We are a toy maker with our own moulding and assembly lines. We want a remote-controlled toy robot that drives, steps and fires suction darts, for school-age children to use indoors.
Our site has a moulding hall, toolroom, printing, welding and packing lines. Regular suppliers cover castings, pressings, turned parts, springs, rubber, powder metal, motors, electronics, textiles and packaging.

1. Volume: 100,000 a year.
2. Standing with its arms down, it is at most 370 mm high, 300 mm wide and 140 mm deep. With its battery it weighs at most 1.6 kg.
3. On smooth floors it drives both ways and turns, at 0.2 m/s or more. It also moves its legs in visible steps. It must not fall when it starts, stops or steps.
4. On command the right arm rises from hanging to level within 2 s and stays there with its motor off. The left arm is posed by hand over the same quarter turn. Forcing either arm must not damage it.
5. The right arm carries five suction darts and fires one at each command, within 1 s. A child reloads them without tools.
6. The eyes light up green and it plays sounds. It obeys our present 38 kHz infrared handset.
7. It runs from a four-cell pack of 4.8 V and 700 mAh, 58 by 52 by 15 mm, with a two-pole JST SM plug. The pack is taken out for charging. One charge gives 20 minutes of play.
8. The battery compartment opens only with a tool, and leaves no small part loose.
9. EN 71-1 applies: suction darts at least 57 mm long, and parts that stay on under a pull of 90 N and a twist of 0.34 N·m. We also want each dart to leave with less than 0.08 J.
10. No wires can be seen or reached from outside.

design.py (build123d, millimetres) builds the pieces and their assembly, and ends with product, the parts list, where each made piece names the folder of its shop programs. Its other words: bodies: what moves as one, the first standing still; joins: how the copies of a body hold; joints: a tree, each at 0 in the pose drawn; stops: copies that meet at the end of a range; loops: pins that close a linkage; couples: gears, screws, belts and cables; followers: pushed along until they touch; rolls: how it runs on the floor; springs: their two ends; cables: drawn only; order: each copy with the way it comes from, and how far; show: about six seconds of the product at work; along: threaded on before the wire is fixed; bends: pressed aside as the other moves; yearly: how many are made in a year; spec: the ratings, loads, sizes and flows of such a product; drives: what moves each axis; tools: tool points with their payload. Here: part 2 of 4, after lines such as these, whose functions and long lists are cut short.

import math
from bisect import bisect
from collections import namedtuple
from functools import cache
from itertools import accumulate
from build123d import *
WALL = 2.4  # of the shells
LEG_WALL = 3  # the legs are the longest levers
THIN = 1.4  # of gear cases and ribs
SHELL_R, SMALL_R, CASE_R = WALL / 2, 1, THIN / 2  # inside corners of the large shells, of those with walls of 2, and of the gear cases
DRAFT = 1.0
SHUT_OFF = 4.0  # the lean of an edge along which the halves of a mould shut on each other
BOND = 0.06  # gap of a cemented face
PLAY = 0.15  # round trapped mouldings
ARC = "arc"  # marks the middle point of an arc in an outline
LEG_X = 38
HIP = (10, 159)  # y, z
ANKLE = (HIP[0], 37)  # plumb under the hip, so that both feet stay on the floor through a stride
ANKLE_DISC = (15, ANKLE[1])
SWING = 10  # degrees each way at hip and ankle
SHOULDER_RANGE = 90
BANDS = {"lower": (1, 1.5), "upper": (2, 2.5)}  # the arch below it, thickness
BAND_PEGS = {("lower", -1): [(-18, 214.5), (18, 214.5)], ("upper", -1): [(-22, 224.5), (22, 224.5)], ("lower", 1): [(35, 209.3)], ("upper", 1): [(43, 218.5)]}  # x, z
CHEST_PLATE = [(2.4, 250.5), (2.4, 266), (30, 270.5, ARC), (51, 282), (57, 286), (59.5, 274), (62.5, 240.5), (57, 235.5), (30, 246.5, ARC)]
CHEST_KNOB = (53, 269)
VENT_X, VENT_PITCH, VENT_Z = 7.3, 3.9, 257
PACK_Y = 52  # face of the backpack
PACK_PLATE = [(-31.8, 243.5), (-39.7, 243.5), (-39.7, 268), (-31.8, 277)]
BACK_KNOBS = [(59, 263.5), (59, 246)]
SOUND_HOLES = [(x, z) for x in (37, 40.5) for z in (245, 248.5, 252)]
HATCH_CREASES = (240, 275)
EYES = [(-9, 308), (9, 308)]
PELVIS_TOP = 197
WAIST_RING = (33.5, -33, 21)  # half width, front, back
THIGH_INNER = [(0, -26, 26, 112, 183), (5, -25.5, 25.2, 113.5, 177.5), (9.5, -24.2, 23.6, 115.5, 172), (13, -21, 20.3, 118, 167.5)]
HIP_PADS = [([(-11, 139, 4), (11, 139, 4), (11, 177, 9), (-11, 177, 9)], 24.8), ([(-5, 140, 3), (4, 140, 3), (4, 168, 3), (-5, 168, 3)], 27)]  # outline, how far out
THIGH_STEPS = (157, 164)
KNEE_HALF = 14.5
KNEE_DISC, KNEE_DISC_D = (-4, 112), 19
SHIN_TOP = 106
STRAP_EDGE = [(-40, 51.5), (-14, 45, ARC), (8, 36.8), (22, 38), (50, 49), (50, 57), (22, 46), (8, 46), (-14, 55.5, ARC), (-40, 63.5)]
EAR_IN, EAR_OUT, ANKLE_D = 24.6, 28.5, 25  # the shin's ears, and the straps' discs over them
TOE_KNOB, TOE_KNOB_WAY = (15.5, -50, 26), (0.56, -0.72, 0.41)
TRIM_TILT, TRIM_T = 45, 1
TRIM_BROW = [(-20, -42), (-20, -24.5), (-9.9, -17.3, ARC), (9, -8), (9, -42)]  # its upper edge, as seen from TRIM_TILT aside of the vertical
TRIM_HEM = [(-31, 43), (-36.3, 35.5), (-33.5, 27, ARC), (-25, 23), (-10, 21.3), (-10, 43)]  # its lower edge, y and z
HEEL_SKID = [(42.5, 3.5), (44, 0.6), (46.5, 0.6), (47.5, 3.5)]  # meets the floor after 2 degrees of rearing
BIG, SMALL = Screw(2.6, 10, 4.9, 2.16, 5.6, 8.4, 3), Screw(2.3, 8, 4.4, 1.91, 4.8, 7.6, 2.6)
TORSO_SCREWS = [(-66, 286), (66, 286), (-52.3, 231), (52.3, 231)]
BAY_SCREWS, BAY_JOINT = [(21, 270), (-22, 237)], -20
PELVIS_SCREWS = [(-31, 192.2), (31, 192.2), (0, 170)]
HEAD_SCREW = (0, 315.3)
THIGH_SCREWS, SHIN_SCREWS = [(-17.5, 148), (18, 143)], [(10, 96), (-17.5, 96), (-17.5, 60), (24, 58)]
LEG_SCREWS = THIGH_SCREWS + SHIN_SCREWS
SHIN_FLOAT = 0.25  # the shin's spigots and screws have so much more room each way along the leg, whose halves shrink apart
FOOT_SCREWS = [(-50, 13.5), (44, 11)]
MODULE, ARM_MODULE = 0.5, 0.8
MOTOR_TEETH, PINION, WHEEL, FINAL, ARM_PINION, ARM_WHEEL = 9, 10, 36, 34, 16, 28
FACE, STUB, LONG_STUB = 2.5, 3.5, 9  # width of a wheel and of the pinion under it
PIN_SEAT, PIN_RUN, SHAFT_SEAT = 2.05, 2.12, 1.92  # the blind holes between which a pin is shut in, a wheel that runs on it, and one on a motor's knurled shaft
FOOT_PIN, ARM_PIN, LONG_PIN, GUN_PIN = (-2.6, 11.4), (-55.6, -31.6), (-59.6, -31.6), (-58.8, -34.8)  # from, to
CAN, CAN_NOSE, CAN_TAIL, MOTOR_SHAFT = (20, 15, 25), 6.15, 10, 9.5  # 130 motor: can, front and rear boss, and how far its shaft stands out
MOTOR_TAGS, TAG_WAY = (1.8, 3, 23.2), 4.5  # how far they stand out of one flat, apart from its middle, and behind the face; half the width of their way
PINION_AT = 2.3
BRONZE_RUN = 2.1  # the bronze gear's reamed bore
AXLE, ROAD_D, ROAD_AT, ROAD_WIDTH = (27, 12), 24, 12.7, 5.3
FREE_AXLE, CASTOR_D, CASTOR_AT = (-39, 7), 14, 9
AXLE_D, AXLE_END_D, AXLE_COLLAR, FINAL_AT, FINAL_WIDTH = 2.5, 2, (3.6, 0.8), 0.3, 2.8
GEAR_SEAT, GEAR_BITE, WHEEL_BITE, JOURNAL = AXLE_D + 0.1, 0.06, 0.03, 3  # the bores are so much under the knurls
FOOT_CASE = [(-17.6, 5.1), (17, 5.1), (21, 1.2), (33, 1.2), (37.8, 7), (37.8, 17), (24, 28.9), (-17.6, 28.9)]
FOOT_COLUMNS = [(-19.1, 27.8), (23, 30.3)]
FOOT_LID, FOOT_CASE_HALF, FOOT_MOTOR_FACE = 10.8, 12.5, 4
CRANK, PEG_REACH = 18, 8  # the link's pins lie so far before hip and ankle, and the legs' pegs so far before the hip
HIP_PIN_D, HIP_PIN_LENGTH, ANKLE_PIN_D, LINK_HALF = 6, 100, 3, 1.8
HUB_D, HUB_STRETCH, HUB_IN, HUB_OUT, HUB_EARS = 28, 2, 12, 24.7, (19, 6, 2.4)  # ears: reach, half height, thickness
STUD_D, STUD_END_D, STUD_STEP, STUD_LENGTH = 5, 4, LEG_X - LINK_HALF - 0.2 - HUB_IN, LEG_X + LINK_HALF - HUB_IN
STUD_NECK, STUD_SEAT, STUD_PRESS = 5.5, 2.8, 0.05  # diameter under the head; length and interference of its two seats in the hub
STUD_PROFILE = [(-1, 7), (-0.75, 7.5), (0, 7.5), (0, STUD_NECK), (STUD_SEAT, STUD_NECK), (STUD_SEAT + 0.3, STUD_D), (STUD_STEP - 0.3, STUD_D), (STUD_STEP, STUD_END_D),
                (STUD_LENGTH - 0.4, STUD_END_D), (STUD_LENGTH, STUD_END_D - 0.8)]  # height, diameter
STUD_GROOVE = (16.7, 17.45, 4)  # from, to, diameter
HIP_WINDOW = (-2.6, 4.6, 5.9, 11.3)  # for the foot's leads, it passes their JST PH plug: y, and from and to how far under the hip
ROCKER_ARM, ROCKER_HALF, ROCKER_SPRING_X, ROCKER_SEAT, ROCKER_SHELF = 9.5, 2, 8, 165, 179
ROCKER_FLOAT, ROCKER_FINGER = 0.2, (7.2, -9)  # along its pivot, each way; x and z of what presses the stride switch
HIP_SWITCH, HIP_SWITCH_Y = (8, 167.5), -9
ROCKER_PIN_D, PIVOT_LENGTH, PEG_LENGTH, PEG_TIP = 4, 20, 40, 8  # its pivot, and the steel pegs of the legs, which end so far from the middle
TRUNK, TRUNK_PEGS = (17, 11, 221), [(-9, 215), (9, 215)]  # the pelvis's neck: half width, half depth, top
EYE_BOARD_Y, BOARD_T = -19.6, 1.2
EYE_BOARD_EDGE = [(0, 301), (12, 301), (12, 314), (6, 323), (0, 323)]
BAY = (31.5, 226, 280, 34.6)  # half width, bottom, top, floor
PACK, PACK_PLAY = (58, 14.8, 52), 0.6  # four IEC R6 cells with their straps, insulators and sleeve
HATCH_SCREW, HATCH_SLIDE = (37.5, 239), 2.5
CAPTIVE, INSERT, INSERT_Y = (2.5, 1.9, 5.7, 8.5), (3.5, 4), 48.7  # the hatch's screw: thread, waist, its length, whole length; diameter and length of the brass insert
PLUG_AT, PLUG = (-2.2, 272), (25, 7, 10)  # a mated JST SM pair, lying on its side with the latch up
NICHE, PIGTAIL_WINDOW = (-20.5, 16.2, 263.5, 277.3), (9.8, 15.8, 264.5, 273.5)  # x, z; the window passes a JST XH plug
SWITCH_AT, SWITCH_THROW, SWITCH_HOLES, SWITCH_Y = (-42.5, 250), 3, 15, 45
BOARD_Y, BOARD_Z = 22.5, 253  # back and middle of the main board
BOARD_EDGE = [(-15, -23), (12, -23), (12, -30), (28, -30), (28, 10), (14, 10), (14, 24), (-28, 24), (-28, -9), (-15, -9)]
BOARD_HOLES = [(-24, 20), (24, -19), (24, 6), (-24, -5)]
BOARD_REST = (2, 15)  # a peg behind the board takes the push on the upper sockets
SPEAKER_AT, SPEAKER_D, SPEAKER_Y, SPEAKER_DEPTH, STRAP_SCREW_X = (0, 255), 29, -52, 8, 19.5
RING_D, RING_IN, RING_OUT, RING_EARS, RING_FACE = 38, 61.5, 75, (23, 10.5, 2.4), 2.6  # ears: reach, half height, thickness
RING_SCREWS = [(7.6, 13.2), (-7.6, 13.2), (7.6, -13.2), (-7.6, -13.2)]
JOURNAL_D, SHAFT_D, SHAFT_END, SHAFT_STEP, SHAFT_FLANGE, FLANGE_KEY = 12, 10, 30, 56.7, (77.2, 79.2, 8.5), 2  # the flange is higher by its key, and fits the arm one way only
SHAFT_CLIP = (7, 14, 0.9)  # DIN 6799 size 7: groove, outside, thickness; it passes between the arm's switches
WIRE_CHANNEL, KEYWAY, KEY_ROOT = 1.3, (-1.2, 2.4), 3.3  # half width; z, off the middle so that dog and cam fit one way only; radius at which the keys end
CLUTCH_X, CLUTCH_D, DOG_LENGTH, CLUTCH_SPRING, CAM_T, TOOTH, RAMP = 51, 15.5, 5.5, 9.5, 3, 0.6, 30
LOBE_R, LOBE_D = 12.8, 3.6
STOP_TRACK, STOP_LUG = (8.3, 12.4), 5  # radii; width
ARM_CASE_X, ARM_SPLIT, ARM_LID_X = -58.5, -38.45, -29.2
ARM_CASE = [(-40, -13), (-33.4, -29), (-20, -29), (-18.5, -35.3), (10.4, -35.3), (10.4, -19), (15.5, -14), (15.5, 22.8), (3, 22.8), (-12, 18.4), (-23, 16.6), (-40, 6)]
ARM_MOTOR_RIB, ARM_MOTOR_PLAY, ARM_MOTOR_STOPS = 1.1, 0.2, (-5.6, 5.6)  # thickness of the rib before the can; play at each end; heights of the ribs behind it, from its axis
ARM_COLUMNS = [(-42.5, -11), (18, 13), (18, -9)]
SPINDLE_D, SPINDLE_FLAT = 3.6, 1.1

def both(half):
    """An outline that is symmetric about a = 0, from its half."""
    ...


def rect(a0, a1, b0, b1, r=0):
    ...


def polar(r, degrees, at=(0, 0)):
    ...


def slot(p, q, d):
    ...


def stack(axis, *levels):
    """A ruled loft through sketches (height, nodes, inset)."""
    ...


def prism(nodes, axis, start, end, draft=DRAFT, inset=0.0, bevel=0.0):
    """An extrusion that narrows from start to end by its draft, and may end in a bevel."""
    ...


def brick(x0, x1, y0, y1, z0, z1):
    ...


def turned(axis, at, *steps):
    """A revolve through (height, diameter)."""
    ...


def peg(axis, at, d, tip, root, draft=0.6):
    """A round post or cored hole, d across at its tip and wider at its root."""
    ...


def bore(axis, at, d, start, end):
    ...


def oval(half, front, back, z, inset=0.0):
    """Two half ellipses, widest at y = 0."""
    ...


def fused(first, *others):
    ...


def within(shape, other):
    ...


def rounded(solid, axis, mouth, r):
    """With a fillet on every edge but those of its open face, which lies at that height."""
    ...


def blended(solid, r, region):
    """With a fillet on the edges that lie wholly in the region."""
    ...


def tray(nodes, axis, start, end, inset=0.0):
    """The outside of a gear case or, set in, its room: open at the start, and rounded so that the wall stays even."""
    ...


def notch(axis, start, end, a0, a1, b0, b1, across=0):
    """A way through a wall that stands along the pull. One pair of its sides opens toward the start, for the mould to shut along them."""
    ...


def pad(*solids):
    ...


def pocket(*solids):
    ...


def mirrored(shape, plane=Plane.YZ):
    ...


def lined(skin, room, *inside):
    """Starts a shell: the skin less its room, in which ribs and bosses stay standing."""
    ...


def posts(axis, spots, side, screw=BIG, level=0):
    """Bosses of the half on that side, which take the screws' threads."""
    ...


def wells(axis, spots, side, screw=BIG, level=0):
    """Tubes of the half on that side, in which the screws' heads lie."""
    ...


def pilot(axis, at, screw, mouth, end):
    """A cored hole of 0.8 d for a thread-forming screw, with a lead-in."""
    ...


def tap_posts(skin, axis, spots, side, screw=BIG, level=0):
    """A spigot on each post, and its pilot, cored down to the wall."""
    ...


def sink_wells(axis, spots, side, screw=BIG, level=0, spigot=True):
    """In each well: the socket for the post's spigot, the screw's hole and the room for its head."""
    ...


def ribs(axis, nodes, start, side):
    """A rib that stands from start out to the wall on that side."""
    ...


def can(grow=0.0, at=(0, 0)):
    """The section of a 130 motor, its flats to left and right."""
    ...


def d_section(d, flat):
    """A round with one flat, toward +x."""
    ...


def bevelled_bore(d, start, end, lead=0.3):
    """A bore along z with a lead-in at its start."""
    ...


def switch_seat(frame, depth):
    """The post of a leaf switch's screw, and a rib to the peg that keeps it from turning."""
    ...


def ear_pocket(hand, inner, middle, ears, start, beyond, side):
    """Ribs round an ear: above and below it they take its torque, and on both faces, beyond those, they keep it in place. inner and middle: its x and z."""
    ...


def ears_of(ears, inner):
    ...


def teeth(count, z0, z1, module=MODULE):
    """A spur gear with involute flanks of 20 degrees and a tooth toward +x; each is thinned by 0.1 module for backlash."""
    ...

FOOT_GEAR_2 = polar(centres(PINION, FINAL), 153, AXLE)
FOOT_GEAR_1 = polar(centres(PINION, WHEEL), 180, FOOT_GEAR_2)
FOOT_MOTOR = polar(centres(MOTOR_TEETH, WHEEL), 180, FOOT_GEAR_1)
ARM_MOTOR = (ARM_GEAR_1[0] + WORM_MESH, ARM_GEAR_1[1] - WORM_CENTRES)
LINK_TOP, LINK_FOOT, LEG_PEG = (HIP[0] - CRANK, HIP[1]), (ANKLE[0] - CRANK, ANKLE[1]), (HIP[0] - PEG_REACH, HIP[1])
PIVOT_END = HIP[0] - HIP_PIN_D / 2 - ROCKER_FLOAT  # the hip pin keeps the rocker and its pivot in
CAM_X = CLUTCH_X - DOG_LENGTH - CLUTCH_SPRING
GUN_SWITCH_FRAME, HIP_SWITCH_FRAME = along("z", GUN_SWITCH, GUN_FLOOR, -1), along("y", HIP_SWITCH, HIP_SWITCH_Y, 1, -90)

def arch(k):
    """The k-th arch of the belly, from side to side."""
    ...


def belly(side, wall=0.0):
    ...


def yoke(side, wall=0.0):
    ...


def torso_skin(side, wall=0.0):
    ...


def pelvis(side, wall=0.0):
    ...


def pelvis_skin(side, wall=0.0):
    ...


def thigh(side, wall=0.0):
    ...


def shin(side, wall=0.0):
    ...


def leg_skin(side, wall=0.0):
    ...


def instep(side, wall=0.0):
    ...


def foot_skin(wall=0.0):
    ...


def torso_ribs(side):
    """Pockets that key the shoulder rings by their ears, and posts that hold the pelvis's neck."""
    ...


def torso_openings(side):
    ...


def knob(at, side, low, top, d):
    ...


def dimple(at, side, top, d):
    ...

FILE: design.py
def make_chest():
    skin, strap_posts = torso_skin(-1), [(hand * STRAP_SCREW_X, SPEAKER_AT[1]) for hand in (-1, 1)]
    knobs, raised = [(hand * CHEST_KNOB[0], CHEST_KNOB[1]) for hand in (-1, 1)], yoke(-1, -1.4)
    with BuildPart() as piece:
        pad(skin, *(within(raised, prism([(hand * x, *rest) for x, *rest in CHEST_PLATE], "y", -20, -70, 0.7, -0.4)) for hand in (-1, 1)), *(knob(at, -1, 38, 52, 12) for at in knobs))
        speaker_seat = peg("y", SPEAKER_AT, SPEAKER_D + 3.2, SPEAKER_Y + 2, -70).cut(turned("y", SPEAKER_AT, (SPEAKER_Y + 3, SPEAKER_D + 0.4), (SPEAKER_Y, SPEAKER_D + 0.3), (SPEAKER_Y, SPEAKER_D - 1), (-71, SPEAKER_D - 1.6)))
        # Webs tie the seat to the strap's posts, and wall in the slots that end in it
        webs = [ribs("y", rect(hand * (SPEAKER_D / 2 + 0.5), hand * (STRAP_SCREW_X - 2.1), VENT_Z - 3.4, VENT_Z + 3.4), -SPEAKER_Y - 1, -1) for hand in (-1, 1)]
        pocket(torso_skin(-1, WALL).cut(*torso_ribs(-1), *posts("y", TORSO_SCREWS, -1), *posts("y", BAY_SCREWS, -1, BIG, BAY_JOINT), speaker_seat, *webs, *posts("y", strap_posts, -1, SMALL, SPEAKER_Y + SPEAKER_DEPTH)))
        torso_openings(-1)
        tap_posts(skin, "y", TORSO_SCREWS, -1)
        tap_posts(skin, "y", BAY_SCREWS, -1, BIG, BAY_JOINT)
        slots = [(hand * (VENT_X + k * VENT_PITCH), -59 if k == 3 else -55) for hand in (-1, 1) for k in range(6)]  # the one over each post of the strap is blind
        vents = [prism(rect(x - 0.7, x + 0.7, VENT_Z - 2.4, VENT_Z + 2.4), "y", -66, end) for x, end in slots]
        pocket(*vents, *(dimple(at, -1, 52, 7.5) for at in knobs), *(peg("y", at, 8, -48.6, -36, 2) for at in knobs), *(pilot("y", at, SMALL, SPEAKER_Y + SPEAKER_DEPTH, -56) for at in strap_posts))
        pad(*(turned("y", at, (-50.5, 2.6), (-51.3, 1.8)) for at in knobs))
    return piece.part


def make_back():
    half, low, high, floor = BAY
    knobs = [(hand * x, z) for hand in (-1, 1) for x, z in BACK_KNOBS]
    board_posts = [(x, BOARD_Z + z) for x, z in BOARD_HOLES]
    switch_posts = [(SWITCH_AT[0], SWITCH_AT[1] + way * SWITCH_HOLES / 2) for way in (-1, 1)]
    bay = rect(-half, half, low, high)
    niche, niche_floor = rect(*NICHE), floor - PLUG[1] - 0.4
    slid = (HATCH_SCREW[0] + HATCH_SLIDE, HATCH_SCREW[1])
    box = fused(prism(rect(-half, half, low, high + 5), "y", PACK_Y, floor - 2, DRAFT, -2), brick(-half - 4, half + 4, PACK_Y - WALL, PACK_Y + 1, low - 4, high + 9))
    box = blended(box, SMALL_R, brick(-half - 3, half + 3, PACK_Y - WALL - 0.1, PACK_Y, low - 3, high + 8))
    insert_boss = [prism(slot((half + 3.5, HATCH_SCREW[1]), end, d), "y", tip, PACK_Y, -0.6) for end, d, tip in ((HATCH_SCREW, 7, INSERT_Y - INSERT[1] - 2.4), (slid, 7.4, INSERT_Y - 1.5))]
    with BuildPart() as piece:
        pad(torso_skin(1), prism(PACK_PLATE, "y", PACK_Y - 0.5, PACK_Y + 1.4, 10), *(knob(at, 1, 25, 33.5, 10) for at in knobs))
        pocket(torso_skin(1, WALL).cut(*torso_ribs(1), *wells("y", TORSO_SCREWS, 1), box, *insert_boss, *posts("y", switch_posts, 1, SMALL, SWITCH_Y)))
        pad(prism(niche, "y", floor - 1, niche_floor - 1.6, DRAFT, -1.6), *(peg("y", at, BIG.well, BAY_JOINT, floor - 1) for at in BAY_SCREWS), *(peg("y", at, SMALL.post, BOARD_Y, floor - 1) for at in board_posts))
        pad(peg("y", (BOARD_REST[0], BOARD_Z + BOARD_REST[1]), 2.4, BOARD_Y, niche_floor - 0.8))
        ledges = [prism(rect(hand * (PACK[0] / 2 + PACK_PLAY), hand * (half + 1), z - 0.7, z + 0.7), "y", PACK_Y - 1.6, floor - 1, -0.6) for hand in (-1, 1) for z in (238, 258)]
        stops = [prism(rect(x - 0.6, x + 0.6, NICHE[3] - 2.3, NICHE[3] + 1), "y", floor - 0.3, niche_floor - 1, -0.6) for x in (PLUG_AT[0] + way * (PLUG[0] / 2 + 1) for way in (-1, 1))]
        stops += [prism(rect(x - 0.6, x + 0.6, NICHE[2] - 1, PLUG_AT[1] - PLUG[2] / 2 - 0.3), "y", floor - 3.5, niche_floor - 1, -0.6) for x in (-9, 4)]
        pocket(rounded(prism(bay, "y", PACK_Y + 0.5, floor), "y", PACK_Y + 0.5, PACK_PLAY).cut(*ledges), rounded(prism(niche, "y", floor + 0.5, niche_floor), "y", floor + 0.5, CASE_R).cut(*stops))
        torso_openings(1)
        sink_wells("y", TORSO_SCREWS, 1)
        sink_wells("y", BAY_SCREWS, 1, BIG, BAY_JOINT)
        tongue_way = notch("y", floor - 3, PACK_Y - WALL, -half - 3.5, 1.8 - half, 263, 273, across=1)
        lead_hole = prism(rect(*PIGTAIL_WINDOW), "y", niche_floor + 0.1, niche_floor - 1.8)
        switch_slot = prism(rect(SWITCH_AT[0] - 2.2, SWITCH_AT[0] + 2.2, SWITCH_AT[1] - 2.9 - SWITCH_THROW / 2, SWITCH_AT[1] + 2.9 + SWITCH_THROW / 2), "y", PACK_Y - WALL - 0.2, PACK_Y + 1, -1)
        sound_holes = [peg("y", at, 1.8, PACK_Y - 3, PACK_Y + 1) for at in SOUND_HOLES]
        pocket(tongue_way, lead_hole, switch_slot, *sound_holes, prism(rect(35, 40, 258, 267), "y", PACK_Y + 1, PACK_Y - 1.2, 5), *(dimple(at, 1, 33.5, 6.5) for at in knobs))
        pocket(prism(slot(HATCH_SCREW, slid, 4.8), "y", PACK_Y + 0.5, INSERT_Y), bore("y", HATCH_SCREW, INSERT[0], INSERT_Y + 1, INSERT_Y - INSERT[1] - 1))  # the undone screw slides with the hatch
        pocket(*(pilot("y", at, SMALL, SWITCH_Y, PACK_Y - 1) for at in switch_posts), *(pilot("y", at, SMALL, BOARD_Y, floor - 2) for at in board_posts))
    return piece.part


def band(name, side):
    """A band, pegged and cemented onto the belly; at the back it ends at the backpack."""
    k, thickness = BANDS[name]
    pegs = [peg("y", at, 2.6 - 2 * BOND, side * 8, side * 60).cut(belly(side, WALL + 0.5)) for at in BAND_PEGS[name, side]]
    with BuildPart() as piece:
        pad(within(belly(side, -thickness - BOND), prism([*arch(k), *arch(k + 1)[::-1]], "y", -side, side * 66, 0.7, 0.08)))
        pocket(belly(side, -BOND).cut(*pegs))
        if side > 0:
            pocket(prism([(-70, 190), (15, 190), (23, 205), (40, 219), (54, 236), (-70, 240)], "y", -1, 40, -1))
    return piece.part


def make_upper_band():
    return band("upper", -1)


def make_lower_band():
    return band("lower", -1)


@cache
def make_upper_band_left():
    return band("upper", 1)


@cache
def make_lower_band_left():
    return band("lower", 1)


def make_upper_band_right():
    return mirrored(make_upper_band_left())


def make_lower_band_right():
    return mirrored(make_lower_band_left())


def waist_hole():
    """Formed by a side core."""
    return peg("y", (0, PELVIS_TOP + 3.5), 2.8, WAIST_RING[1] + 3, WAIST_RING[1] - 20, 1)


def make_waist_ring():
    with BuildPart() as piece:
        add(plain_waist_ring())
        pocket(waist_hole())
    return piece.part


def plain_waist_ring():
    low, high = PELVIS_TOP + 0.05, TRUNK_PEGS[0][1] - 3.45
    cone = lambda inset, lean: Solid.make_loft([oval(*WAIST_RING, low, inset), oval(*WAIST_RING, high, inset + lean)], ruled=True)
    with BuildPart() as piece:
        pad(cone(0, 0.3))
        pocket(rounded(within(cone(2, 0.3), brick(-40, 40, -40, 40, low - 1, high - 1.8)), "z", low, SMALL_R))
        pocket(prism(rect(-TRUNK[0], TRUNK[0], -TRUNK[1], TRUNK[1]), "z", high - 3, high + 1, 0, -PLAY))
    return piece.part


def make_hatch():
    half, low, high, _ = BAY
    inner, outer = PACK_Y - 1.6, PACK_Y + 0.05
    with BuildPart() as piece:
        pad(prism(rect(PLAY - half, half - HATCH_SLIDE - PLAY, low + PLAY, high - PLAY), "y", inner, outer + 0.4, 0))
        pad(prism([(25, low + 0.6), (half + 2, low + 0.6), (half + 2, 234.5), (42.6, 235.5), (42.6, 242.5), (half + 2, 243.5), (half + 2, high - 0.6), (25, high - 0.6)], "y", outer, outer + 1.5, 0))
        pad(*(prism(rect(hand * 18.5, hand * 29.5, 244.5, 262), "y", outer, outer + 1.9, 10) for hand in (-1, 1)))
        pad(prism(rect(PLAY - half, 2 - half, 264, 272), "y", inner + 0.5, inner - 2.2, 0), prism(rect(-half - 2, 1.5 - half, 264, 272), "y", inner - 2.2, PACK_Y - WALL - 0.1, 0))  # tongue
        pad(*(prism(rect(-26, 24, z - 0.6, z + 0.6), "y", inner + 0.2, BAY[3] + PACK[1] + 0.3) for z in (low + 10, high - 10)))  # they keep the pack from rattling
        pocket(*(prism(rect(-half, 24.5, z - 0.4, z + 0.4), "y", outer + 0.6, outer, 10) for z in HATCH_CREASES))
        pocket(peg("y", HATCH_SCREW, CAPTIVE[0] + 0.2, PACK_Y, PACK_Y + 3, 2))
    return piece.part

def make_slider():
    with BuildPart() as piece:
        pad(prism(rect(-2.1, 3.8, -3.3, 3.3), "y", 0, 1.4), prism(rect(-2, 2, -2.5, 2.5), "y", 1, 5.5, DRAFT, 0, 0.4))
        pocket(brick(-1, 1, -1, 2.8, -1, 1))
    return piece.part


def make_speaker_strap():
    with BuildPart() as piece:
        pad(prism(slot((-STRAP_SCREW_X, 0), (STRAP_SCREW_X, 0), 7), "z", 0, 1.8))
        pocket(*(bore("z", (hand * STRAP_SCREW_X, 0), SMALL.d + 0.3, -1, 3) for hand in (-1, 1)))
    return piece.part


def board(edge, holes):
    with BuildPart() as piece:
        pad(prism([(*p, 1) for p in edge], "z", 0, BOARD_T, 0))
        pocket(*(bore("z", at, 2.7, -1, 3) for at in holes))
    return piece.part


def make_main_board():
    return board(BOARD_EDGE, BOARD_HOLES)


def make_eye_board():
    return board([(x, z - EYES[0][1]) for x, z in both(EYE_BOARD_EDGE)], [(0, HEAD_SCREW[1] - EYES[0][1])])


# ---------------------------------------------------------------- pelvis
def hub_edge(d, z=0):
    return slot((0, z), (HUB_STRETCH, z), d)


def hip_window(z, way=-1):
    y0, y1, near, far = HIP_WINDOW
    return rect(y0, y1, z + way * near, z + way * far, 1)


def pelvis_half(side, *inside):
    half, deep, top = TRUNK
    trunk = lambda wall: prism(rect(-half, half, PELVIS_TOP - 1 - wall * 3, top + wall * 2), "y", 0, side * (deep - wall), DRAFT, wall)
    brim = prism(rect(-30, 30, PELVIS_TOP - 5, top), "y", 0, side * 12, SHUT_OFF)
    root = brick(-half - 1, half + 1, -deep - 1, deep + 1, PELVIS_TOP - 0.5, PELVIS_TOP + 0.5).cut(brick(1 - half, half - 1, 1 - deep, deep - 1, 0, top))
    holders = [rib for hand in (-1, 1) for rib in ear_pocket(hand, HUB_IN, HIP[1], HUB_EARS, 13.2 if side < 0 else 15.2, 1.3, side)]
    skin = pelvis_skin(side)
    lined(blended(fused(skin, within(trunk(0), brim)), SMALL_R, root), fused(rounded(pelvis_skin(side, WALL), "y", 0, SHELL_R), rounded(trunk(2), "y", 0, SMALL_R)), *holders, *inside)
    pocket(*(prism(hub_edge(HUB_D + 0.4, HIP[1]), "x", hand * (HUB_IN - 0.1), hand * (HUB_OUT + 0.6), 0) for hand in (-1, 1)), *(bore("y", at, 5, side * (deep - 3), side * (deep + 1)) for at in TRUNK_PEGS))
    return skin


def groove(side, *nodes):
    """A shallow panel line on the pelvis."""
    return prism(list(nodes), "y", side * 12, side * 45, -0.7).cut(pelvis(side, 0.5))


def spring_shelf(x):
    """The upper seat of a rocker spring: a channel whose ramp squeezes the spring as the rocker slides in, with a stop and a gusset."""
    z, near, far = ROCKER_SHELF + 0.06, LEG_PEG[0] + 3, LEG_PEG[0] - 3.05
    section = lambda seat: [(x - 4.6, z - 2.5), (x - 3.3, z - 2.5), (x - 3.3, seat), (x + 3.3, seat), (x + 3.3, z - 2.5), (x + 4.6, z - 2.5), (x + 4.6, z + 2.2), (x - 4.6, z + 2.2)]
    channel = stack("y", (-40, section(z), -0.47), (near, section(z)), (near + 4.5, section(z + 1.4), 0.05))
    return [channel, ribs("y", rect(x - 3.8, x + 3.8, z - 1.2, z + 0.5), -far, -1), ribs("y", rect(x - 0.6, x + 0.6, z + 1, PELVIS_TOP - 1.5), -far, -1)]


def make_pelvis_front():
    face = LEG_PEG[0] - ROCKER_HALF - ROCKER_FLOAT
    shelves = [spring_shelf(hand * ROCKER_SPRING_X) for hand in (-1, 1)]
    keel = ribs("y", rect(-0.6, 0.6, 130, PELVIS_SCREWS[2][1]), 0.5, -1)
    with BuildPart() as piece:
        skin = pelvis_half(-1, *posts("y", PELVIS_SCREWS, -1), peg("y", (0, HIP[1]), 7.6, face, -40), keel, *shelves[0], *shelves[1], switch_seat(HIP_SWITCH_FRAME, 30))
        pad(*(within(channel, brick(-20, 20, -5, 20, 170, 190)) for channel, *_ in shelves))
        tap_posts(skin, "y", PELVIS_SCREWS, -1)
        pocket(peg("y", (0, HIP[1]), 3.2, -26, 0), bore("y", (0, HIP[1]), ROCKER_PIN_D + 0.05, face + 0.1, PIVOT_END - PIVOT_LENGTH - 0.1), pilot("y", HIP_SWITCH, SMALL, HIP_SWITCH_Y, HIP_SWITCH_Y - 16))
        pocket(groove(-1, *both([(0, 177), (10, 177), (21, 189), (31, 190), (31, 191), (20.5, 190), (9.5, 178), (0, 178)][1:-1])))
        pocket(groove(-1, *rect(-34, 34, 193, 193.8)), groove(-1, *rect(-12, 12, 146, 146.8)))
    return piece.part


def make_pelvis_back():
    fingers = [ribs("y", rect(x - 0.7, x + 0.7, ROCKER_SHELF - 2.8, ROCKER_SHELF - 0.4), LEG_PEG[0] + 3.1, 1) for x in (-ROCKER_SPRING_X, ROCKER_SPRING_X)]  # they close the springs' seats
    with BuildPart() as piece:
        pelvis_half(1, *wells("y", PELVIS_SCREWS[:2], 1), *wells("y", PELVIS_SCREWS[2:], 1, SMALL), *fingers)
        sink_wells("y", PELVIS_SCREWS, 1)
        pocket(*(groove(1, (hand * 5, 172), (hand * 5.7, 171.3), (hand * 25.7, 187.3), (hand * 25, 188)) for hand in (-1, 1)))
    return piece.part


def arc_slot(centre, reach, d, play=0.0):
    """The track of a pin of d that stands reach before the hip, through the leg's whole swing."""
    low, high = 180 + SWING + play, 180 - SWING - play
    at = lambda r, angle: polar(r, angle, centre)
    return [at(reach + d / 2, high), (*at(reach + d / 2, 180), ARC), at(reach + d / 2, low), (*polar(d / 2, low + 90, at(reach, low)), ARC),
            at(reach - d / 2, low), (*at(reach - d / 2, 180), ARC), at(reach - d / 2, high), (*polar(d / 2, high - 90, at(reach, high)), ARC)]


def make_hip_hub():
    """Keyed in the pelvis by its ears; it carries the hip pin and the stud on which the leg's link hangs."""
    pin, stud, neck, shank = (HIP[0], 0), (LINK_TOP[0], 0), STUD_NECK - STUD_PRESS, STUD_D - STUD_PRESS
    lean = STUD_SEAT * math.tan(math.radians(0.6))
    bosses = [prism(slot(at, (at[0] + way * 8, 0), d + 3.2), "x", HUB_IN - 2, HUB_OUT, -0.6) for at, way, d in ((pin, 1, HIP_PIN_D), (stud, -1, STUD_NECK))]
    with BuildPart() as piece:
        pad(prism(hub_edge(HUB_D), "x", HUB_IN, HUB_OUT), ears_of(HUB_EARS, HUB_IN))
        pocket(prism(hub_edge(HUB_D - 3.2), "x", HUB_IN - 1, HUB_OUT - 2).cut(*bosses))
        pocket(turned("x", pin, (HUB_IN - 0.1, HIP_PIN_D + 1.1), (HUB_IN + 0.3, HIP_PIN_D + 0.3), (HUB_OUT + 0.1, HIP_PIN_D + 0.05)))
        pocket(turned("x", stud, (HUB_IN - 0.1, STUD_NECK + 0.8), (HUB_IN + 0.3, neck + lean), (HUB_IN + STUD_SEAT, neck - lean), (HUB_OUT - STUD_SEAT, shank + lean), (HUB_OUT + 0.1, shank - lean)))
        pocket(*(prism(edge, "x", HUB_OUT - 2.5, HUB_OUT + 1, 0) for edge in (arc_slot(pin, PEG_REACH, ROCKER_PIN_D + 0.5, 3), hip_window(0), hip_window(0, 1))))
    return piece.part


def make_link_stud():
    """Headed. It carries the link and stops the leg's swing, and a DIN 6799 clip of size 4 in its groove keeps the leg on its hub."""
    start, end, d = STUD_GROOVE
    with BuildPart() as piece:
        pad(turned("z", (0, 0), *STUD_PROFILE))
        pocket(bore("z", (0, 0), STUD_D + 1, start, end).cut(bore("z", (0, 0), d, start, end)))
    return piece.part


def make_rocker():
    """Its forks take a peg of each leg, so that the legs swing in opposition, and its finger works the stride switch."""
    seat, x = ROCKER_SEAT - HIP[1], ROCKER_SPRING_X
    upper = [(7.3, 2.9), (8.2, 2.8), (ROCKER_ARM, ROCKER_PIN_D / 2 + 0.1, ARC), (10.8, 2.8), (10.8, seat)]
    side = [(x0, -z, *m) for x0, z, *m in upper[::-1]] + upper
    fx, fz = ROCKER_FINGER
    edge = side + [(-a, *rest) for a, *rest in side[::-1]] + [(fx - 2.4, -seat), (fx - 1.4, fz), (fx, fz - 1.4, ARC), (fx + 1.4, fz), (fx + 2, -seat)]
    with BuildPart() as piece:
        for way in (-1, 1):
            pad(prism(edge, "y", 0, way * ROCKER_HALF), *(prism([(hand * x + a, seat + b) for a, b in both([(1, -1), (1, 2), (0.5, 4.5)])], "y", 0, way * 1.4) for hand in (-1, 1)))
        tip = HIP_SWITCH_Y + 0.4 - LEG_PEG[0]
        pad(peg("y", (0, 0), 6.8, PIVOT_END - LEG_PEG[0], 1), turned("y", ROCKER_FINGER, (-1, 2.14), (tip + 0.6, 1.96), (tip, 1.2)))
        pocket(bore("y", (0, 0), ROCKER_PIN_D + 0.1, -3, 6))
    return piece.part


# ---------------------------------------------------------------- legs
def leg_half(side, *inside):
    """One moulding from hip to ankle; side is 1 for the outer half of the left leg."""
    skin = leg_skin(side)
    plate = within(thigh(side, -1.3), prism(rect(-34, -12, 121, 164), "x", 0, side * (19 if side > 0 else 8), 2))
    calf = within(shin(side, -1), prism([(17, 60), (48, 60), (48, 92), (27, 91), (19.5, 80, ARC)], "x", 0, side * 30))
    gills = [within(shin(side, -1.9), prism(rect(24, 45, z - 1, z + 1), "x", 0, side * 9, 2)) for z in (68, 73, 78)]
    button = within(turned("y", (0, 143), (24.5, 13), (27.2, 12), (28.2, 10)), prism(rect(20, 27.9, 130, 155), "x", 0, side * 9))
    pads = [prism(edge, "x", 14, out, 3, 0, 0.6) for edge, out in HIP_PADS] if side > 0 else []
    steps = [within(thigh(side, -0.6), prism(rect(14, 34, z - 0.8, z + 0.8), "x", 0, side * (15 if side > 0 else 8), 2)) for z in THIGH_STEPS]
    pad(skin, plate, calf, button, *pads)
    pad(*gills, *steps)
    room = leg_skin(side, LEG_WALL)
    if side > 0:
        room = fused(room, prism(HIP_PADS[0][0], "x", 13, HIP_PADS[0][1] - LEG_WALL, 3, LEG_WALL + 0.3))
    pocket(room.cut(peg("x", KNEE_DISC, KNEE_DISC_D + 5, side * (KNEE_HALF - LEG_WALL + 0.3), side * 40).cut(brick(-50, 50, -40, 40, 90, SHIN_TOP - 1)), brick(side * EAR_IN, side * 40, -40, 50, 20, 90), *inside))
    pad(peg("x", ANKLE_DISC, 19.6, side * EAR_OUT, side * EAR_IN, 2))
    pocket(peg("x", ANKLE_DISC, 20.6, side * EAR_IN, side * 20, 2))
    pocket(peg("x", KNEE_DISC, KNEE_DISC_D + 1, side * KNEE_HALF, side * 40).cut(brick(-50, 50, -40, 40, 90, SHIN_TOP + 0.02)), bore("x", ANKLE, ANKLE_PIN_D + 0.05, side * 23, side * 30))
    pocket(peg("x", KNEE_DISC, 3, side * (KNEE_HALF - 4), side * (KNEE_HALF + 1)))
    return skin


@cache
def make_left_leg_outer():
    with BuildPart() as piece:
        skin = leg_half(1, *posts("x", LEG_SCREWS, 1), peg("x", HIP, HIP_PIN_D + 4, 0.5, 40), peg("x", LINK_TOP, 7.4, LINK_HALF + 0.2, 40), peg("x", LEG_PEG, 7.4, 0.5, 40))
        tap_posts(skin, "x", LEG_SCREWS, 1)
        pocket(peg("x", LEG_PEG, ROCKER_PIN_D + 0.05, PEG_TIP + PEG_LENGTH - LEG_X + 0.1, 0, 0.55), peg("x", LEG_PEG, 3, 20.5, 9))
        pocket(peg("x", HIP, HIP_PIN_D + 0.1, HIP_PIN_LENGTH / 2 - LEG_X + 0.1, 0, 0.55), peg("x", HIP, 4.2, 19.5, 7), peg("x", LINK_TOP, 3.4, 20, LINK_HALF))
    return piece.part


@cache
def make_left_leg_inner():
    face, clip_face = -THIGH_INNER[-1][0], HUB_IN + STUD_GROOVE[0] - 0.1 - LEG_X
    with BuildPart() as piece:
        leg_half(-1, *wells("x", LEG_SCREWS, -1), peg("x", HIP, HIP_PIN_D + 4, -3, -40), peg("x", LEG_PEG, 7.4, -6, -40), prism(arc_slot(HIP, CRANK, STUD_D + 4.4), "x", clip_face, -20, -0.6))
        pocket(bore("x", LEG_PEG, ROCKER_PIN_D - 0.08, face - 1, -5))  # the knurl of the peg that works the rocker bites here
        sink_wells("x", LEG_SCREWS, -1)
        for y, z in SHIN_SCREWS:  # slotted sockets keep the seam flush, and leave the length to the thigh's
            pocket(prism(slot((y, z - SHIN_FLOAT), (y, z + SHIN_FLOAT), BIG.post - 0.78), "x", 1, -1.1, 0), bore("x", (y, z), BIG.d + 2 * SHIN_FLOAT + 0.1, 0, -BIG.floor - 0.1))
        pocket(turned("x", HIP, (face - 0.1, HIP_PIN_D + 0.9), (face + 0.3, HIP_PIN_D + 0.1), (-2.9, HIP_PIN_D + 0.3)))
        pocket(prism(arc_slot(HIP, CRANK, STUD_D + 0.1), "x", face - 1, clip_face + 0.5, 0), prism(arc_slot(HIP, CRANK, STUD_D + 5), "x", clip_face, clip_face + 3, -0.6))
        pocket(prism(hip_window(HIP[1]), "x", face - 1, face + LEG_WALL + 0.8, 0))
    return piece.part


def make_right_leg_outer():
    return mirrored(make_left_leg_outer())


def make_right_leg_inner():
    return mirrored(make_left_leg_inner())


def make_leg_link():
    """With the leg it makes a parallelogram that keeps the foot level."""
    length, low, top, half = math.dist(LINK_TOP, LINK_FOOT), 4.4, 5, 3.5
    with BuildPart() as piece:
        pad(prism([(-low, 0), (0, -low, ARC), (low, 0), (half, 8), (half, length - 8), (top, length), (0, length + top, ARC), (-top, length), (-half, length - 8), (-half, 8)], "x", -LINK_HALF, LINK_HALF))
        pad(*(prism(rect(0.1 - half, half - 0.1, 18, length - 10), "x", side * (LINK_HALF - 0.2), side * 4.5) for side in (-1, 1)))  # an H section, against buckling
        pocket(*(rounded(prism(rect(1.6 - half, half - 1.6, 20, length - 12), "x", side * 4.6, side * 0.8), "x", side * 4.6, 0.8) for side in (-1, 1)))
        pocket(bore("x", (0, 0), ANKLE_PIN_D + 0.1, -3, 3), bore("x", (0, length), STUD_END_D + 0.1, -3, 3))
    return piece.part


@cache
def make_strap_left():
    with BuildPart() as piece:
        pad(within(shin(1, -1.8 - BOND), prism(STRAP_EDGE, "x", -1, 34)))
        pad(turned("x", ANKLE_DISC, (21, ANKLE_D + 0.1), (EAR_OUT + 2, ANKLE_D - 0.2), (EAR_OUT + 3.2, ANKLE_D - 2.4), (EAR_OUT + 3.6, ANKLE_D - 6)))
        pocket(shin(1, -BOND), peg("x", ANKLE_DISC, 19.8, EAR_OUT + BOND, 20, 2), turned("x", ANKLE_DISC, (EAR_OUT + 1.6, 13), (EAR_OUT + 3.3, 13), (EAR_OUT + 3.8, 14.5)))
        pocket(peg("x", ANKLE_DISC, 4.6, EAR_OUT + 2, EAR_OUT - 1))  # under the cap, room for the stub of the leg's gate
    return piece.part


def make_strap_right():
    return mirrored(make_strap_left())


def make_ankle_cap():
    with BuildPart() as piece:
        pad(turned("z", (0, 0), (0, 12.9), (1.4, 12.9), (1.8, 12)))
    return piece.part


def make_knee_insert():
    r = KNEE_DISC_D / 2
    with BuildPart() as piece:
        with BuildSketch(Plane.XZ):
            with BuildLine():
                Polyline((0, 3.2), (0, 0), (r, 0), (r - 0.1, 0.9))
                ThreePointArc((r - 0.1, 0.9), (r / 2, 2.6), (0, 3.2))
            make_face()
        revolve(axis=Axis.Z)
        pad(peg("z", (0, 0), 2.9, -2.2, 0.5))
        pocket(prism(rect(-12, 12, -12, SHIN_TOP + 0.1 - KNEE_DISC[1]), "z", 0, 4, -2))
    return piece.part


# ---------------------------------------------------------------- feet
def trim_outline(inset=0.0):
    """Both of its edges leave the mould toward +x."""
    return within(prism(TRIM_HEM, "x", 2, 34, -DRAFT, inset + 0.3), prism(TRIM_BROW, "z", 18, 52, 0, inset).rotate(Axis.Y, TRIM_TILT))


def foot_half(*inside):
    """The half toward +x."""
    face = Plane(TOE_KNOB, x_dir=Vector(0, 0, 1).cross(Vector(TOE_KNOB_WAY)), z_dir=TOE_KNOB_WAY)
    ring = lambda r, back: Wire([Edge.make_circle(r, face).moved(Pos(-back, 0, 0))])
    nose = within(Solid.make_loft([ring(5.4, 0), ring(6.1, 22)], ruled=True), brick(0, 40, -70, 0, 0, 50))
    bosses = [peg("x", ANKLE, 7, -1, 40), peg("x", LINK_FOOT, 6.4, LINK_HALF + 0.2, 40), peg("x", FREE_AXLE, 5.4, CASTOR_AT + 4.3, 40), peg("x", AXLE, 5, ROAD_AT + ROAD_WIDTH + 0.3, 40),
              *(peg("x", at, 7, FOOT_CASE_HALF + 0.05, 40) for at in FOOT_COLUMNS)]
    pad(foot_skin(), nose, peg("x", ANKLE, 8.4, EAR_IN - 0.3, 11), prism(HEEL_SKID, "x", 0, 8))
    pocket(trim_outline().cut(instep(1, TRIM_T + BOND)))
    pocket(foot_skin(WALL).cut(*bosses, *inside))
    pocket(turned("z", (0, 0), (-1.1, 3), (0.3, 8.6)).moved(face.location), turned("x", ANKLE_DISC, (EAR_IN - 0.3, 22.6), (EAR_IN + 0.8, ANKLE_D + 2.2), (40, ANKLE_D + 2.6)), peg("x", ANKLE, ANKLE_PIN_D + 0.1, -0.1, EAR_IN, 0.55))
    pocket(peg("x", LINK_FOOT, ANKLE_PIN_D + 0.05, 6.2, LINK_HALF, 0.55), peg("x", FREE_AXLE, PIN_SEAT, 17.7, CASTOR_AT + 4, 0.55), *(peg("x", at, 4.7, FOOT_CASE_HALF + 3, FOOT_CASE_HALF - 1) for at in FOOT_COLUMNS))
    pocket(*(peg("x", at, d, end, 5) for at, d, end in ((FOOT_COLUMNS[0], 3.8, 20.5), (FOOT_COLUMNS[1], 3.8, 18.8), (LINK_FOOT, 2.4, 15.6), (AXLE, 1.8, 25))))
    wheel_way = notch("x", -1, ROAD_AT + ROAD_WIDTH + 1.2, AXLE[0] - 11.5, AXLE[0] + 11.5, 0, 6.5)
    castor_way = notch("x", -1, CASTOR_AT + 4.25, FREE_AXLE[0] - 7.4, FREE_AXLE[0] + 7.2, 0, 5.5)
    link_way = prism(rect(LINK_FOOT[0] - 7.5, LINK_FOOT[0] + 6, 38.5, 48), "x", -1, LINK_HALF + 0.15)
    pocket(wheel_way, castor_way, link_way, prism(rect(20.5, 25.5, 39, 48), "x", -1, 2.5))


@cache
def make_left_foot_outer():
    with BuildPart() as piece:
        foot_half(*posts("x", FOOT_SCREWS, 1))
        tap_posts(foot_skin(), "x", FOOT_SCREWS, 1)
    return piece.part


@cache
def make_right_foot_inner():
    with BuildPart() as piece:
        foot_half(*wells("x", FOOT_SCREWS, 1))
        sink_wells("x", FOOT_SCREWS, 1)
    return piece.part


def make_right_foot_outer():
    return mirrored(make_left_foot_outer())


def make_left_foot_inner():
    return mirrored(make_right_foot_inner())


@cache
def make_trim_left():
    """Lies flush in a recess of the foot."""
    with BuildPart() as piece:
        pad(within(instep(1), trim_outline(BOND)))
        pocket(instep(1, TRIM_T))
    return piece.part


def make_trim_right():
    return mirrored(make_trim_left())


def make_foot_case():
    """The motor's rear boss sits in the end of its cup, and a window along the cup passes its tags and leads."""
    back, (y, z), bearing = FOOT_MOTOR_FACE - CAN[2], FOOT_MOTOR, JOURNAL - FOOT_CASE_HALF
    tag_way = notch("x", 0.5, back + 0.01, y - CAN[1] / 2 - MOTOR_TAGS[0] - 1.2, y - CAN[1] / 2 + 0.7, z - TAG_WAY - 0.15, z + TAG_WAY + 0.15, across=1)
    with BuildPart() as piece:
        pad(prism(FOOT_CASE, "x", FOOT_LID, -THIN, 0.6), prism(can(0.35 + THIN, FOOT_MOTOR), "x", -0.5, back - THIN))
        pad(*(turned("x", at, (FOOT_LID, 5.4), (-FOOT_CASE_HALF, 4.9), (-FOOT_CASE_HALF, 4.5), (-FOOT_CASE_HALF - 2, 4.3)) for at in FOOT_COLUMNS), peg("x", AXLE, 6.6, -FOOT_CASE_HALF, -1), *(peg("x", at, 5, FOOT_PIN[0] - 1.2, -1) for at in (FOOT_GEAR_1, FOOT_GEAR_2)))
        pocket(tray(FOOT_CASE, "x", FOOT_LID + 0.1, 0, THIN - 0.15).cut(peg("x", FOOT_GEAR_1, 4.4, STUB - 0.3, -1)))
        pocket(rounded(prism(can(0.25, FOOT_MOTOR), "x", back, 0.5, -DRAFT), "x", 0.5, CASE_R / 2), tag_way, turned("x", FOOT_MOTOR, (back + 0.1, CAN_TAIL + 0.9), (back - 0.3, CAN_TAIL + 0.1), (back - 3, CAN_TAIL + 0.1)))
        pocket(turned("x", AXLE, (0.1, AXLE_COLLAR[0] + 0.6), (bearing + 0.6, AXLE_COLLAR[0] + 0.4), (bearing, AXLE_D + 0.1), (-FOOT_CASE_HALF - 0.1, AXLE_D + 0.1)))
        pocket(*(bore("x", at, PIN_SEAT, FOOT_PIN[0] - 0.05, 5) for at in (FOOT_GEAR_1, FOOT_GEAR_2)), *(pilot("x", at, SMALL, FOOT_LID, -7) for at in FOOT_COLUMNS))
    return piece.part


def make_foot_case_lid():
    """Its lip locates it in the case. A collar, open toward the first wheel, seats the motor's front boss and holds the motor down."""
    inside, face, bearing = FOOT_LID + 0.5, FOOT_MOTOR_FACE + 0.02, FOOT_CASE_HALF - JOURNAL
    lip = prism([(*p, CASE_R + THIN) for p in FOOT_CASE], "x", inside, FOOT_LID - 1, 2, THIN - 0.12).cut(prism(FOOT_CASE, "x", FOOT_LID - 1.1, inside + 0.1, 2, THIN + 0.9))
    collar = peg("x", FOOT_MOTOR, CAN_NOSE + 3.2, face, inside).cut(peg("x", FOOT_GEAR_1, MODULE * WHEEL + 1.3, inside + 0.1, face - 0.1))
    with BuildPart() as piece:
        pad(prism(FOOT_CASE, "x", FOOT_LID, FOOT_CASE_HALF), *(bore("x", at, 5.4, FOOT_LID, FOOT_CASE_HALF) for at in FOOT_COLUMNS), lip, collar)
        pad(peg("x", FOOT_GEAR_1, 4.4, 9.8, inside), peg("x", FOOT_GEAR_2, 3.7, 6.6, inside), peg("x", AXLE, 5.4, bearing, inside))
        pocket(turned("x", FOOT_MOTOR, (face - 0.1, CAN_NOSE + 0.8), (face + 0.3, CAN_NOSE + 0.07), (FOOT_LID, CAN_NOSE - 0.06), (FOOT_LID, 4.4), (14, 4.4)))
        pocket(turned("x", AXLE, (bearing - 0.1, AXLE_D + 0.9), (bearing + 0.3, AXLE_D + 0.1), (14, AXLE_D + 0.1)))
        pocket(*(bore("x", at, PIN_SEAT, 6, FOOT_PIN[1] + 0.1) for at in (FOOT_GEAR_1, FOOT_GEAR_2)), *(bore("x", at, SMALL.d + 0.3, 9, 14) for at in FOOT_COLUMNS))
    return piece.part


def make_road_wheel():
    rim = ROAD_D - 5
    with BuildPart() as piece:
        pad(turned("z", (0, 0), (0, rim + 2), (1, rim + 2), (1, rim + 0.1), (ROAD_WIDTH - 0.4, rim), (ROAD_WIDTH, rim - 0.8)))
        pocket(peg("z", (0, 0), rim - 3.4, 1.6, ROAD_WIDTH + 1, 1).cut(peg("z", (0, 0), 6, ROAD_WIDTH + 2, 1, 1)), bevelled_bore(AXLE_END_D - WHEEL_BITE, 0, 7, (AXLE_D - AXLE_END_D + WHEEL_BITE) / 2))
    return piece.part


def make_tyre():
    with BuildPart() as piece:
        pad(turned("z", (0, 0), (1, ROAD_D - 1), (1.5, ROAD_D), (ROAD_WIDTH - 0.8, ROAD_D), (ROAD_WIDTH, ROAD_D - 1.6)))
        pocket(bore("z", (0, 0), ROAD_D - 5.4, 0, 7))
    return piece.part


def make_castor():
    """Runs free on its axle; the hubs of a pair meet in the middle."""
    with BuildPart() as piece:
        pad(turned("z", (0, 0), (0, CASTOR_D - 1), (0.5, CASTOR_D), (3.4, CASTOR_D - 0.1), (4, CASTOR_D - 1.2)), peg("z", (0, 0), 4.6, 0.1 - CASTOR_AT, 0.5))
        pocket(bore("z", (0, 0), PIN_RUN, -1, 5), peg("z", (0, 0), PIN_RUN + 0.1, 0, -CASTOR_AT), peg("z", (0, 0), CASTOR_D - 3.6, 2, 5, 1).cut(peg("z", (0, 0), 5, 6, 1, 1)))
    return piece.part


def axle_profile():
    """Height and diameter: knurled ends up to shoulders for the wheels, round journals, and a knurled seat up to a collar for the gear."""
    collar, thick = AXLE_COLLAR
    end = [(ROAD_AT, AXLE_D), (ROAD_AT + (AXLE_D - AXLE_END_D) / 2, AXLE_END_D), (ROAD_AT + ROAD_WIDTH - 0.3, AXLE_END_D), (ROAD_AT + ROAD_WIDTH, AXLE_END_D - 0.5)]
    middle = [(FINAL_AT - thick, AXLE_D), (FINAL_AT - thick, collar), (FINAL_AT, collar), (FINAL_AT, GEAR_SEAT), (FINAL_AT + FINAL_WIDTH, GEAR_SEAT), (FINAL_AT + FINAL_WIDTH + 0.2, AXLE_D)]
    return [(-h, d) for h, d in end[::-1]] + middle + end


def make_axle():
    with BuildPart() as piece:
        pad(turned("z", (0, 0), *axle_profile()))
    return piece.part


# ---------------------------------------------------------------- gears
def compound_gear(pinion, stub, module=MODULE, hub=0, face=FACE, hole=PIN_RUN):
    with BuildPart() as piece:
        pad(teeth(pinion, 0, stub, module), teeth(WHEEL, stub + hub, stub + hub + face))
        if hub:
            pad(peg("z", (0, 0), 6.5, stub, stub + hub, 1))
            pocket(peg("z", (0, 0), PIN_RUN, 7.5, 12))
        pocket(bore("z", (0, 0), hole, -1, 15))
        if module > MODULE:
            pocket(peg("z", (0, 0), 8.4, stub - 0.5, -1, 1).cut(peg("z", (0, 0), 4.6, -2, stub, 1)))
    return piece.part


def make_compound_gear():
    return compound_gear(PINION, STUB)


def make_bronze_gear():
    """Sintered and soaked in oil, it is its own bearing on the steel pin. Its pinion of ten teeth carries 60 MPa in the shoulder's and the launcher's trains, twice what acetal bears for long."""
    return compound_gear(PINION, STUB, hole=BRONZE_RUN)


def make_worm_wheel():
    return compound_gear(PINION, STUB, hub=LONG_STUB - STUB)


def make_arm_pinion():
    return compound_gear(ARM_PINION, 4.9, ARM_MODULE, face=3)


def make_final_gear():
    with BuildPart() as piece:
        pad(teeth(FINAL, 0, FINAL_WIDTH))
        pocket(bevelled_bore(GEAR_SEAT - GEAR_BITE, 0, 4, 0.2))
    return piece.part


def spindle_hole(turn=0):
    """The D of the firing cam's spindle, with a lead-in."""
    edge = d_section(SPINDLE_D - 0.04, SPINDLE_FLAT - 0.02)
    return stack("z", (-0.1, edge, -0.3), (0.2, edge), (4, edge, 0.02)).rotate(Axis.Z, turn)


def make_cam_gear():
    with BuildPart() as piece:
        pad(teeth(FINAL, 0, FINAL_WIDTH))
        pocket(spindle_hole(180))
    return piece.part


def make_motor_pinion():
    """Pressed on until the shaft meets the floor of its hub."""
    depth = MOTOR_SHAFT - PINION_AT
    with BuildPart() as piece:
        pad(teeth(MOTOR_TEETH, 0, 4), peg("z", (0, 0), 3.4, depth + 0.9, 4))
        pocket(bevelled_bore(SHAFT_SEAT, 0, depth, 0.2))
    return piece.part


# ---------------------------------------------------------------- shoulders
def lug_track(start, end, turn):
    """The way of a lug through the shoulder's quarter turn; its flat ends lie at y = start and z = end, before it is turned."""
    inner, outer = STOP_TRACK
    nodes = [(start, math.sqrt(inner**2 - start**2)), (*polar(inner, 45), ARC), (math.sqrt(inner**2 - end**2), end), (math.sqrt(outer**2 - end**2), end), (*polar(outer, 45), ARC), (start, math.sqrt(outer**2 - start**2))]
    return prism(nodes, "x", RING_OUT - RING_FACE - 0.1, RING_OUT + 0.1, -0.6).rotate(Axis.X, turn)

@cache
def make_left_shoulder_ring():
    """The shaft's bearing. Its ears are keyed in pockets of both torso shells, and two tracks in its face stop the arm's lugs."""
    with BuildPart() as piece:
        pad(turned("x", (0, 0), (RING_IN, RING_D + 0.2), (RING_OUT - 1, RING_D - 0.2), (RING_OUT, RING_D - 2)), ears_of(RING_EARS, RING_IN))
        pocket(peg("x", (0, 0), RING_D - 4.6, RING_OUT - RING_FACE, RING_IN - 1).cut(peg("x", (0, 0), JOURNAL_D + 4, RING_IN - 2, RING_OUT)))
        pad(*(peg("x", at, 5.2, -ARM_CASE_X, RING_OUT - 1) for at in RING_SCREWS))
        notch = prism(rect(-1, 1, RING_D / 2 - 0.9, RING_D), "x", RING_OUT + 1, RING_OUT - 5, 2)
        pocket(peg("x", (0, 0), JOURNAL_D + 0.15, RING_OUT + 0.1, RING_IN - 0.1, 0.55), *(pilot("x", at, SMALL, -ARM_CASE_X, RING_OUT - 2) for at in RING_SCREWS), *(notch.rotate(Axis.X, 22.5 * k) for k in range(16)))
        pocket(lug_track(-0.02, -STOP_LUG - 0.02, 0), lug_track(-STOP_LUG - 0.02, -0.02, 180))
    return piece.part


def make_right_shoulder_ring():
    return mirrored(make_left_shoulder_ring())


def make_shoulder_shaft():
    """The launcher's leads are laid into its open channel. Channel and keyway take the keys of dog and cam, and a groove a DIN 6799 clip of size 7."""
    x0, x1, half = SHAFT_FLANGE
    groove, _, thick = SHAFT_CLIP
    clip, behind = CAM_X - CAM_T, CAM_X - CAM_T - thick - 0.05
    with BuildPart() as piece:
        pad(turned("x", (0, 0), (SHAFT_END, SHAFT_D - 1), (SHAFT_END + 0.5, SHAFT_D), (behind, SHAFT_D), (behind, groove), (clip, groove), (clip, SHAFT_D), (SHAFT_STEP, SHAFT_D), (SHAFT_STEP, JOURNAL_D), (x0 + 1, JOURNAL_D)))
        pad(*(prism(rect(x0, x1, -half, half + FLANGE_KEY), "y", 0, side * half) for side in (-1, 1)))
        pocket(prism(rect(SHAFT_END - 1, x1 + 1, -WIRE_CHANNEL, WIRE_CHANNEL), "y", -WIRE_CHANNEL, half + 1, -0.6), prism(rect(SHAFT_END - 1, CLUTCH_X + 0.3, *KEYWAY), "y", 0.15 - KEY_ROOT, -7, -0.6))
    return piece.part


def keyed_hole(play):
    """The section of a hole that slides on the shaft, with a key for the channel and one for the keyway; their flanks bear at a radius of 4.2."""
    r, near = SHAFT_D / 2 + play, WIRE_CHANNEL + 0.04 - play
    rim = lambda way, y: (way * math.sqrt(r * r - y * y), y)
    low, high = play - KEYWAY[1], -play - KEYWAY[0]
    return [(KEY_ROOT, -near), (KEY_ROOT, near), rim(1, near), (0, r, ARC), rim(-1, high), (-KEY_ROOT, high), (-KEY_ROOT, low), rim(-1, low), (0, -r, ARC), rim(1, -near)]


def vee(z, depth, reach):
    """A ridge or groove of the clutch, across its face."""
    half = 0.1 + (depth + 0.05) / math.tan(math.radians(RAMP))
    return prism([(-half, z + 0.05), (half, z + 0.05), (0.1, z - depth), (-0.1, z - depth)], "x", -reach, reach, 0)


def clutch_face(z):
    pocket(*(vee(z, TOOTH + 0.02, 9).rotate(Axis.Z, 30 * k) for k in range(6)), peg("z", (0, 0), SHAFT_D + 0.15, -0.1, z + 0.1, 0.55))


def make_arm_gear():
    """Free on the shaft: it drives through the clutch."""
    length = SHAFT_STEP - CLUTCH_X
    with BuildPart() as piece:
        pad(teeth(ARM_WHEEL, 0, length - 1.3, ARM_MODULE), peg("z", (0, 0), CLUTCH_D, length, 3, 1))
        clutch_face(length)
        pocket(peg("z", (0, 0), 17, 2, -1, 1).cut(peg("z", (0, 0), 13.4, -2, 3, 1)))
    return piece.part


def make_clutch_dog():
    """Nylon on acetal, greased. Under the spring's 36 N it lifts at 0.18 to 0.27 N m, for a friction of 0.1 to 0.2 on ramps and keys."""
    with BuildPart() as piece:
        pad(peg("z", (0, 0), CLUTCH_D - 0.2, DOG_LENGTH, 0, 1), *(vee(0, TOOTH, 7.4).rotate(Axis.Z, a) for a in (0, 90)))
        pocket(prism(keyed_hole(0.1), "z", DOG_LENGTH + 0.1, 0, 0.55, -0.06), bore("z", (0, 0), SHAFT_D + 0.5, -2, 0.1))
    return piece.part


def make_shoulder_cam():
    """Seats the clutch spring. On the right its lobe meets a leaf 6 degrees before each end of the arm's swing, and closes that switch 4 degrees before it."""
    with BuildPart() as piece:
        pad(bore("z", (0, 0), 14.6, 0, CAM_T), prism(slot(polar(6, -SHOULDER_RANGE / 2), polar(LOBE_R, -SHOULDER_RANGE / 2), LOBE_D), "z", 0, CAM_T, 0))
        pocket(prism(keyed_hole(0.06), "z", -1, 4, 0))
    return piece.part


def make_detent_plate():
    """Holds the left arm every 30 degrees."""
    length = -ARM_CASE_X - CLUTCH_X
    with BuildPart() as piece:
        pad(prism(rect(-13, 13, -17, 17, 4), "z", 0, 2), peg("z", (0, 0), CLUTCH_D + 0.3, length, 1))
        clutch_face(length)
        pocket(bore("z", (0, 0), JOURNAL_D + 0.3, -1, 2.2), *(bore("z", at, SMALL.d + 0.3, -1, 3) for at in (RING_SCREWS[1], RING_SCREWS[2])))
    return piece.part


def cradle(face, start, end):
    """The room of the arm's motor, which lies along y in the case's seam."""
    lying = [(ARM_SPLIT + a, ARM_MOTOR[1] + b, *m) for a, b, *m in can(0.1)]
    return prism(lying, "y", face + start, face + end, 0)


def arm_case_half(start, end, *inside):
    """Tray or lid from the seam at start to its outside at end, with the ribs that hold the motor."""
    way, (face, z) = math.copysign(1, end - start), ARM_MOTOR
    holders = [prism(rect(y - 0.6, y + 0.6, z - 12, z + 11), "x", start, end, -0.6) for y in (face + 5, face + 19)]
    front = prism(rect(face - ARM_MOTOR_PLAY - ARM_MOTOR_RIB, face - ARM_MOTOR_PLAY, z - 12, z + 1.5), "x", start, end, -0.6)
    pad(tray(ARM_CASE, "x", start, end), *(peg("x", at, 7.4, end, start) for at in ARM_COLUMNS))
    pocket(tray(ARM_CASE, "x", start - way * 0.1, end - way * THIN, THIN).cut(*holders, front, *inside))
    pocket(cradle(face, 3, 21), bore("y", (start, z), 6.3, face - 2.5, face + 1), bore("y", (start, z), CAN_TAIL + 0.4, face + CAN[2] - 1, face + CAN[2] + 3))
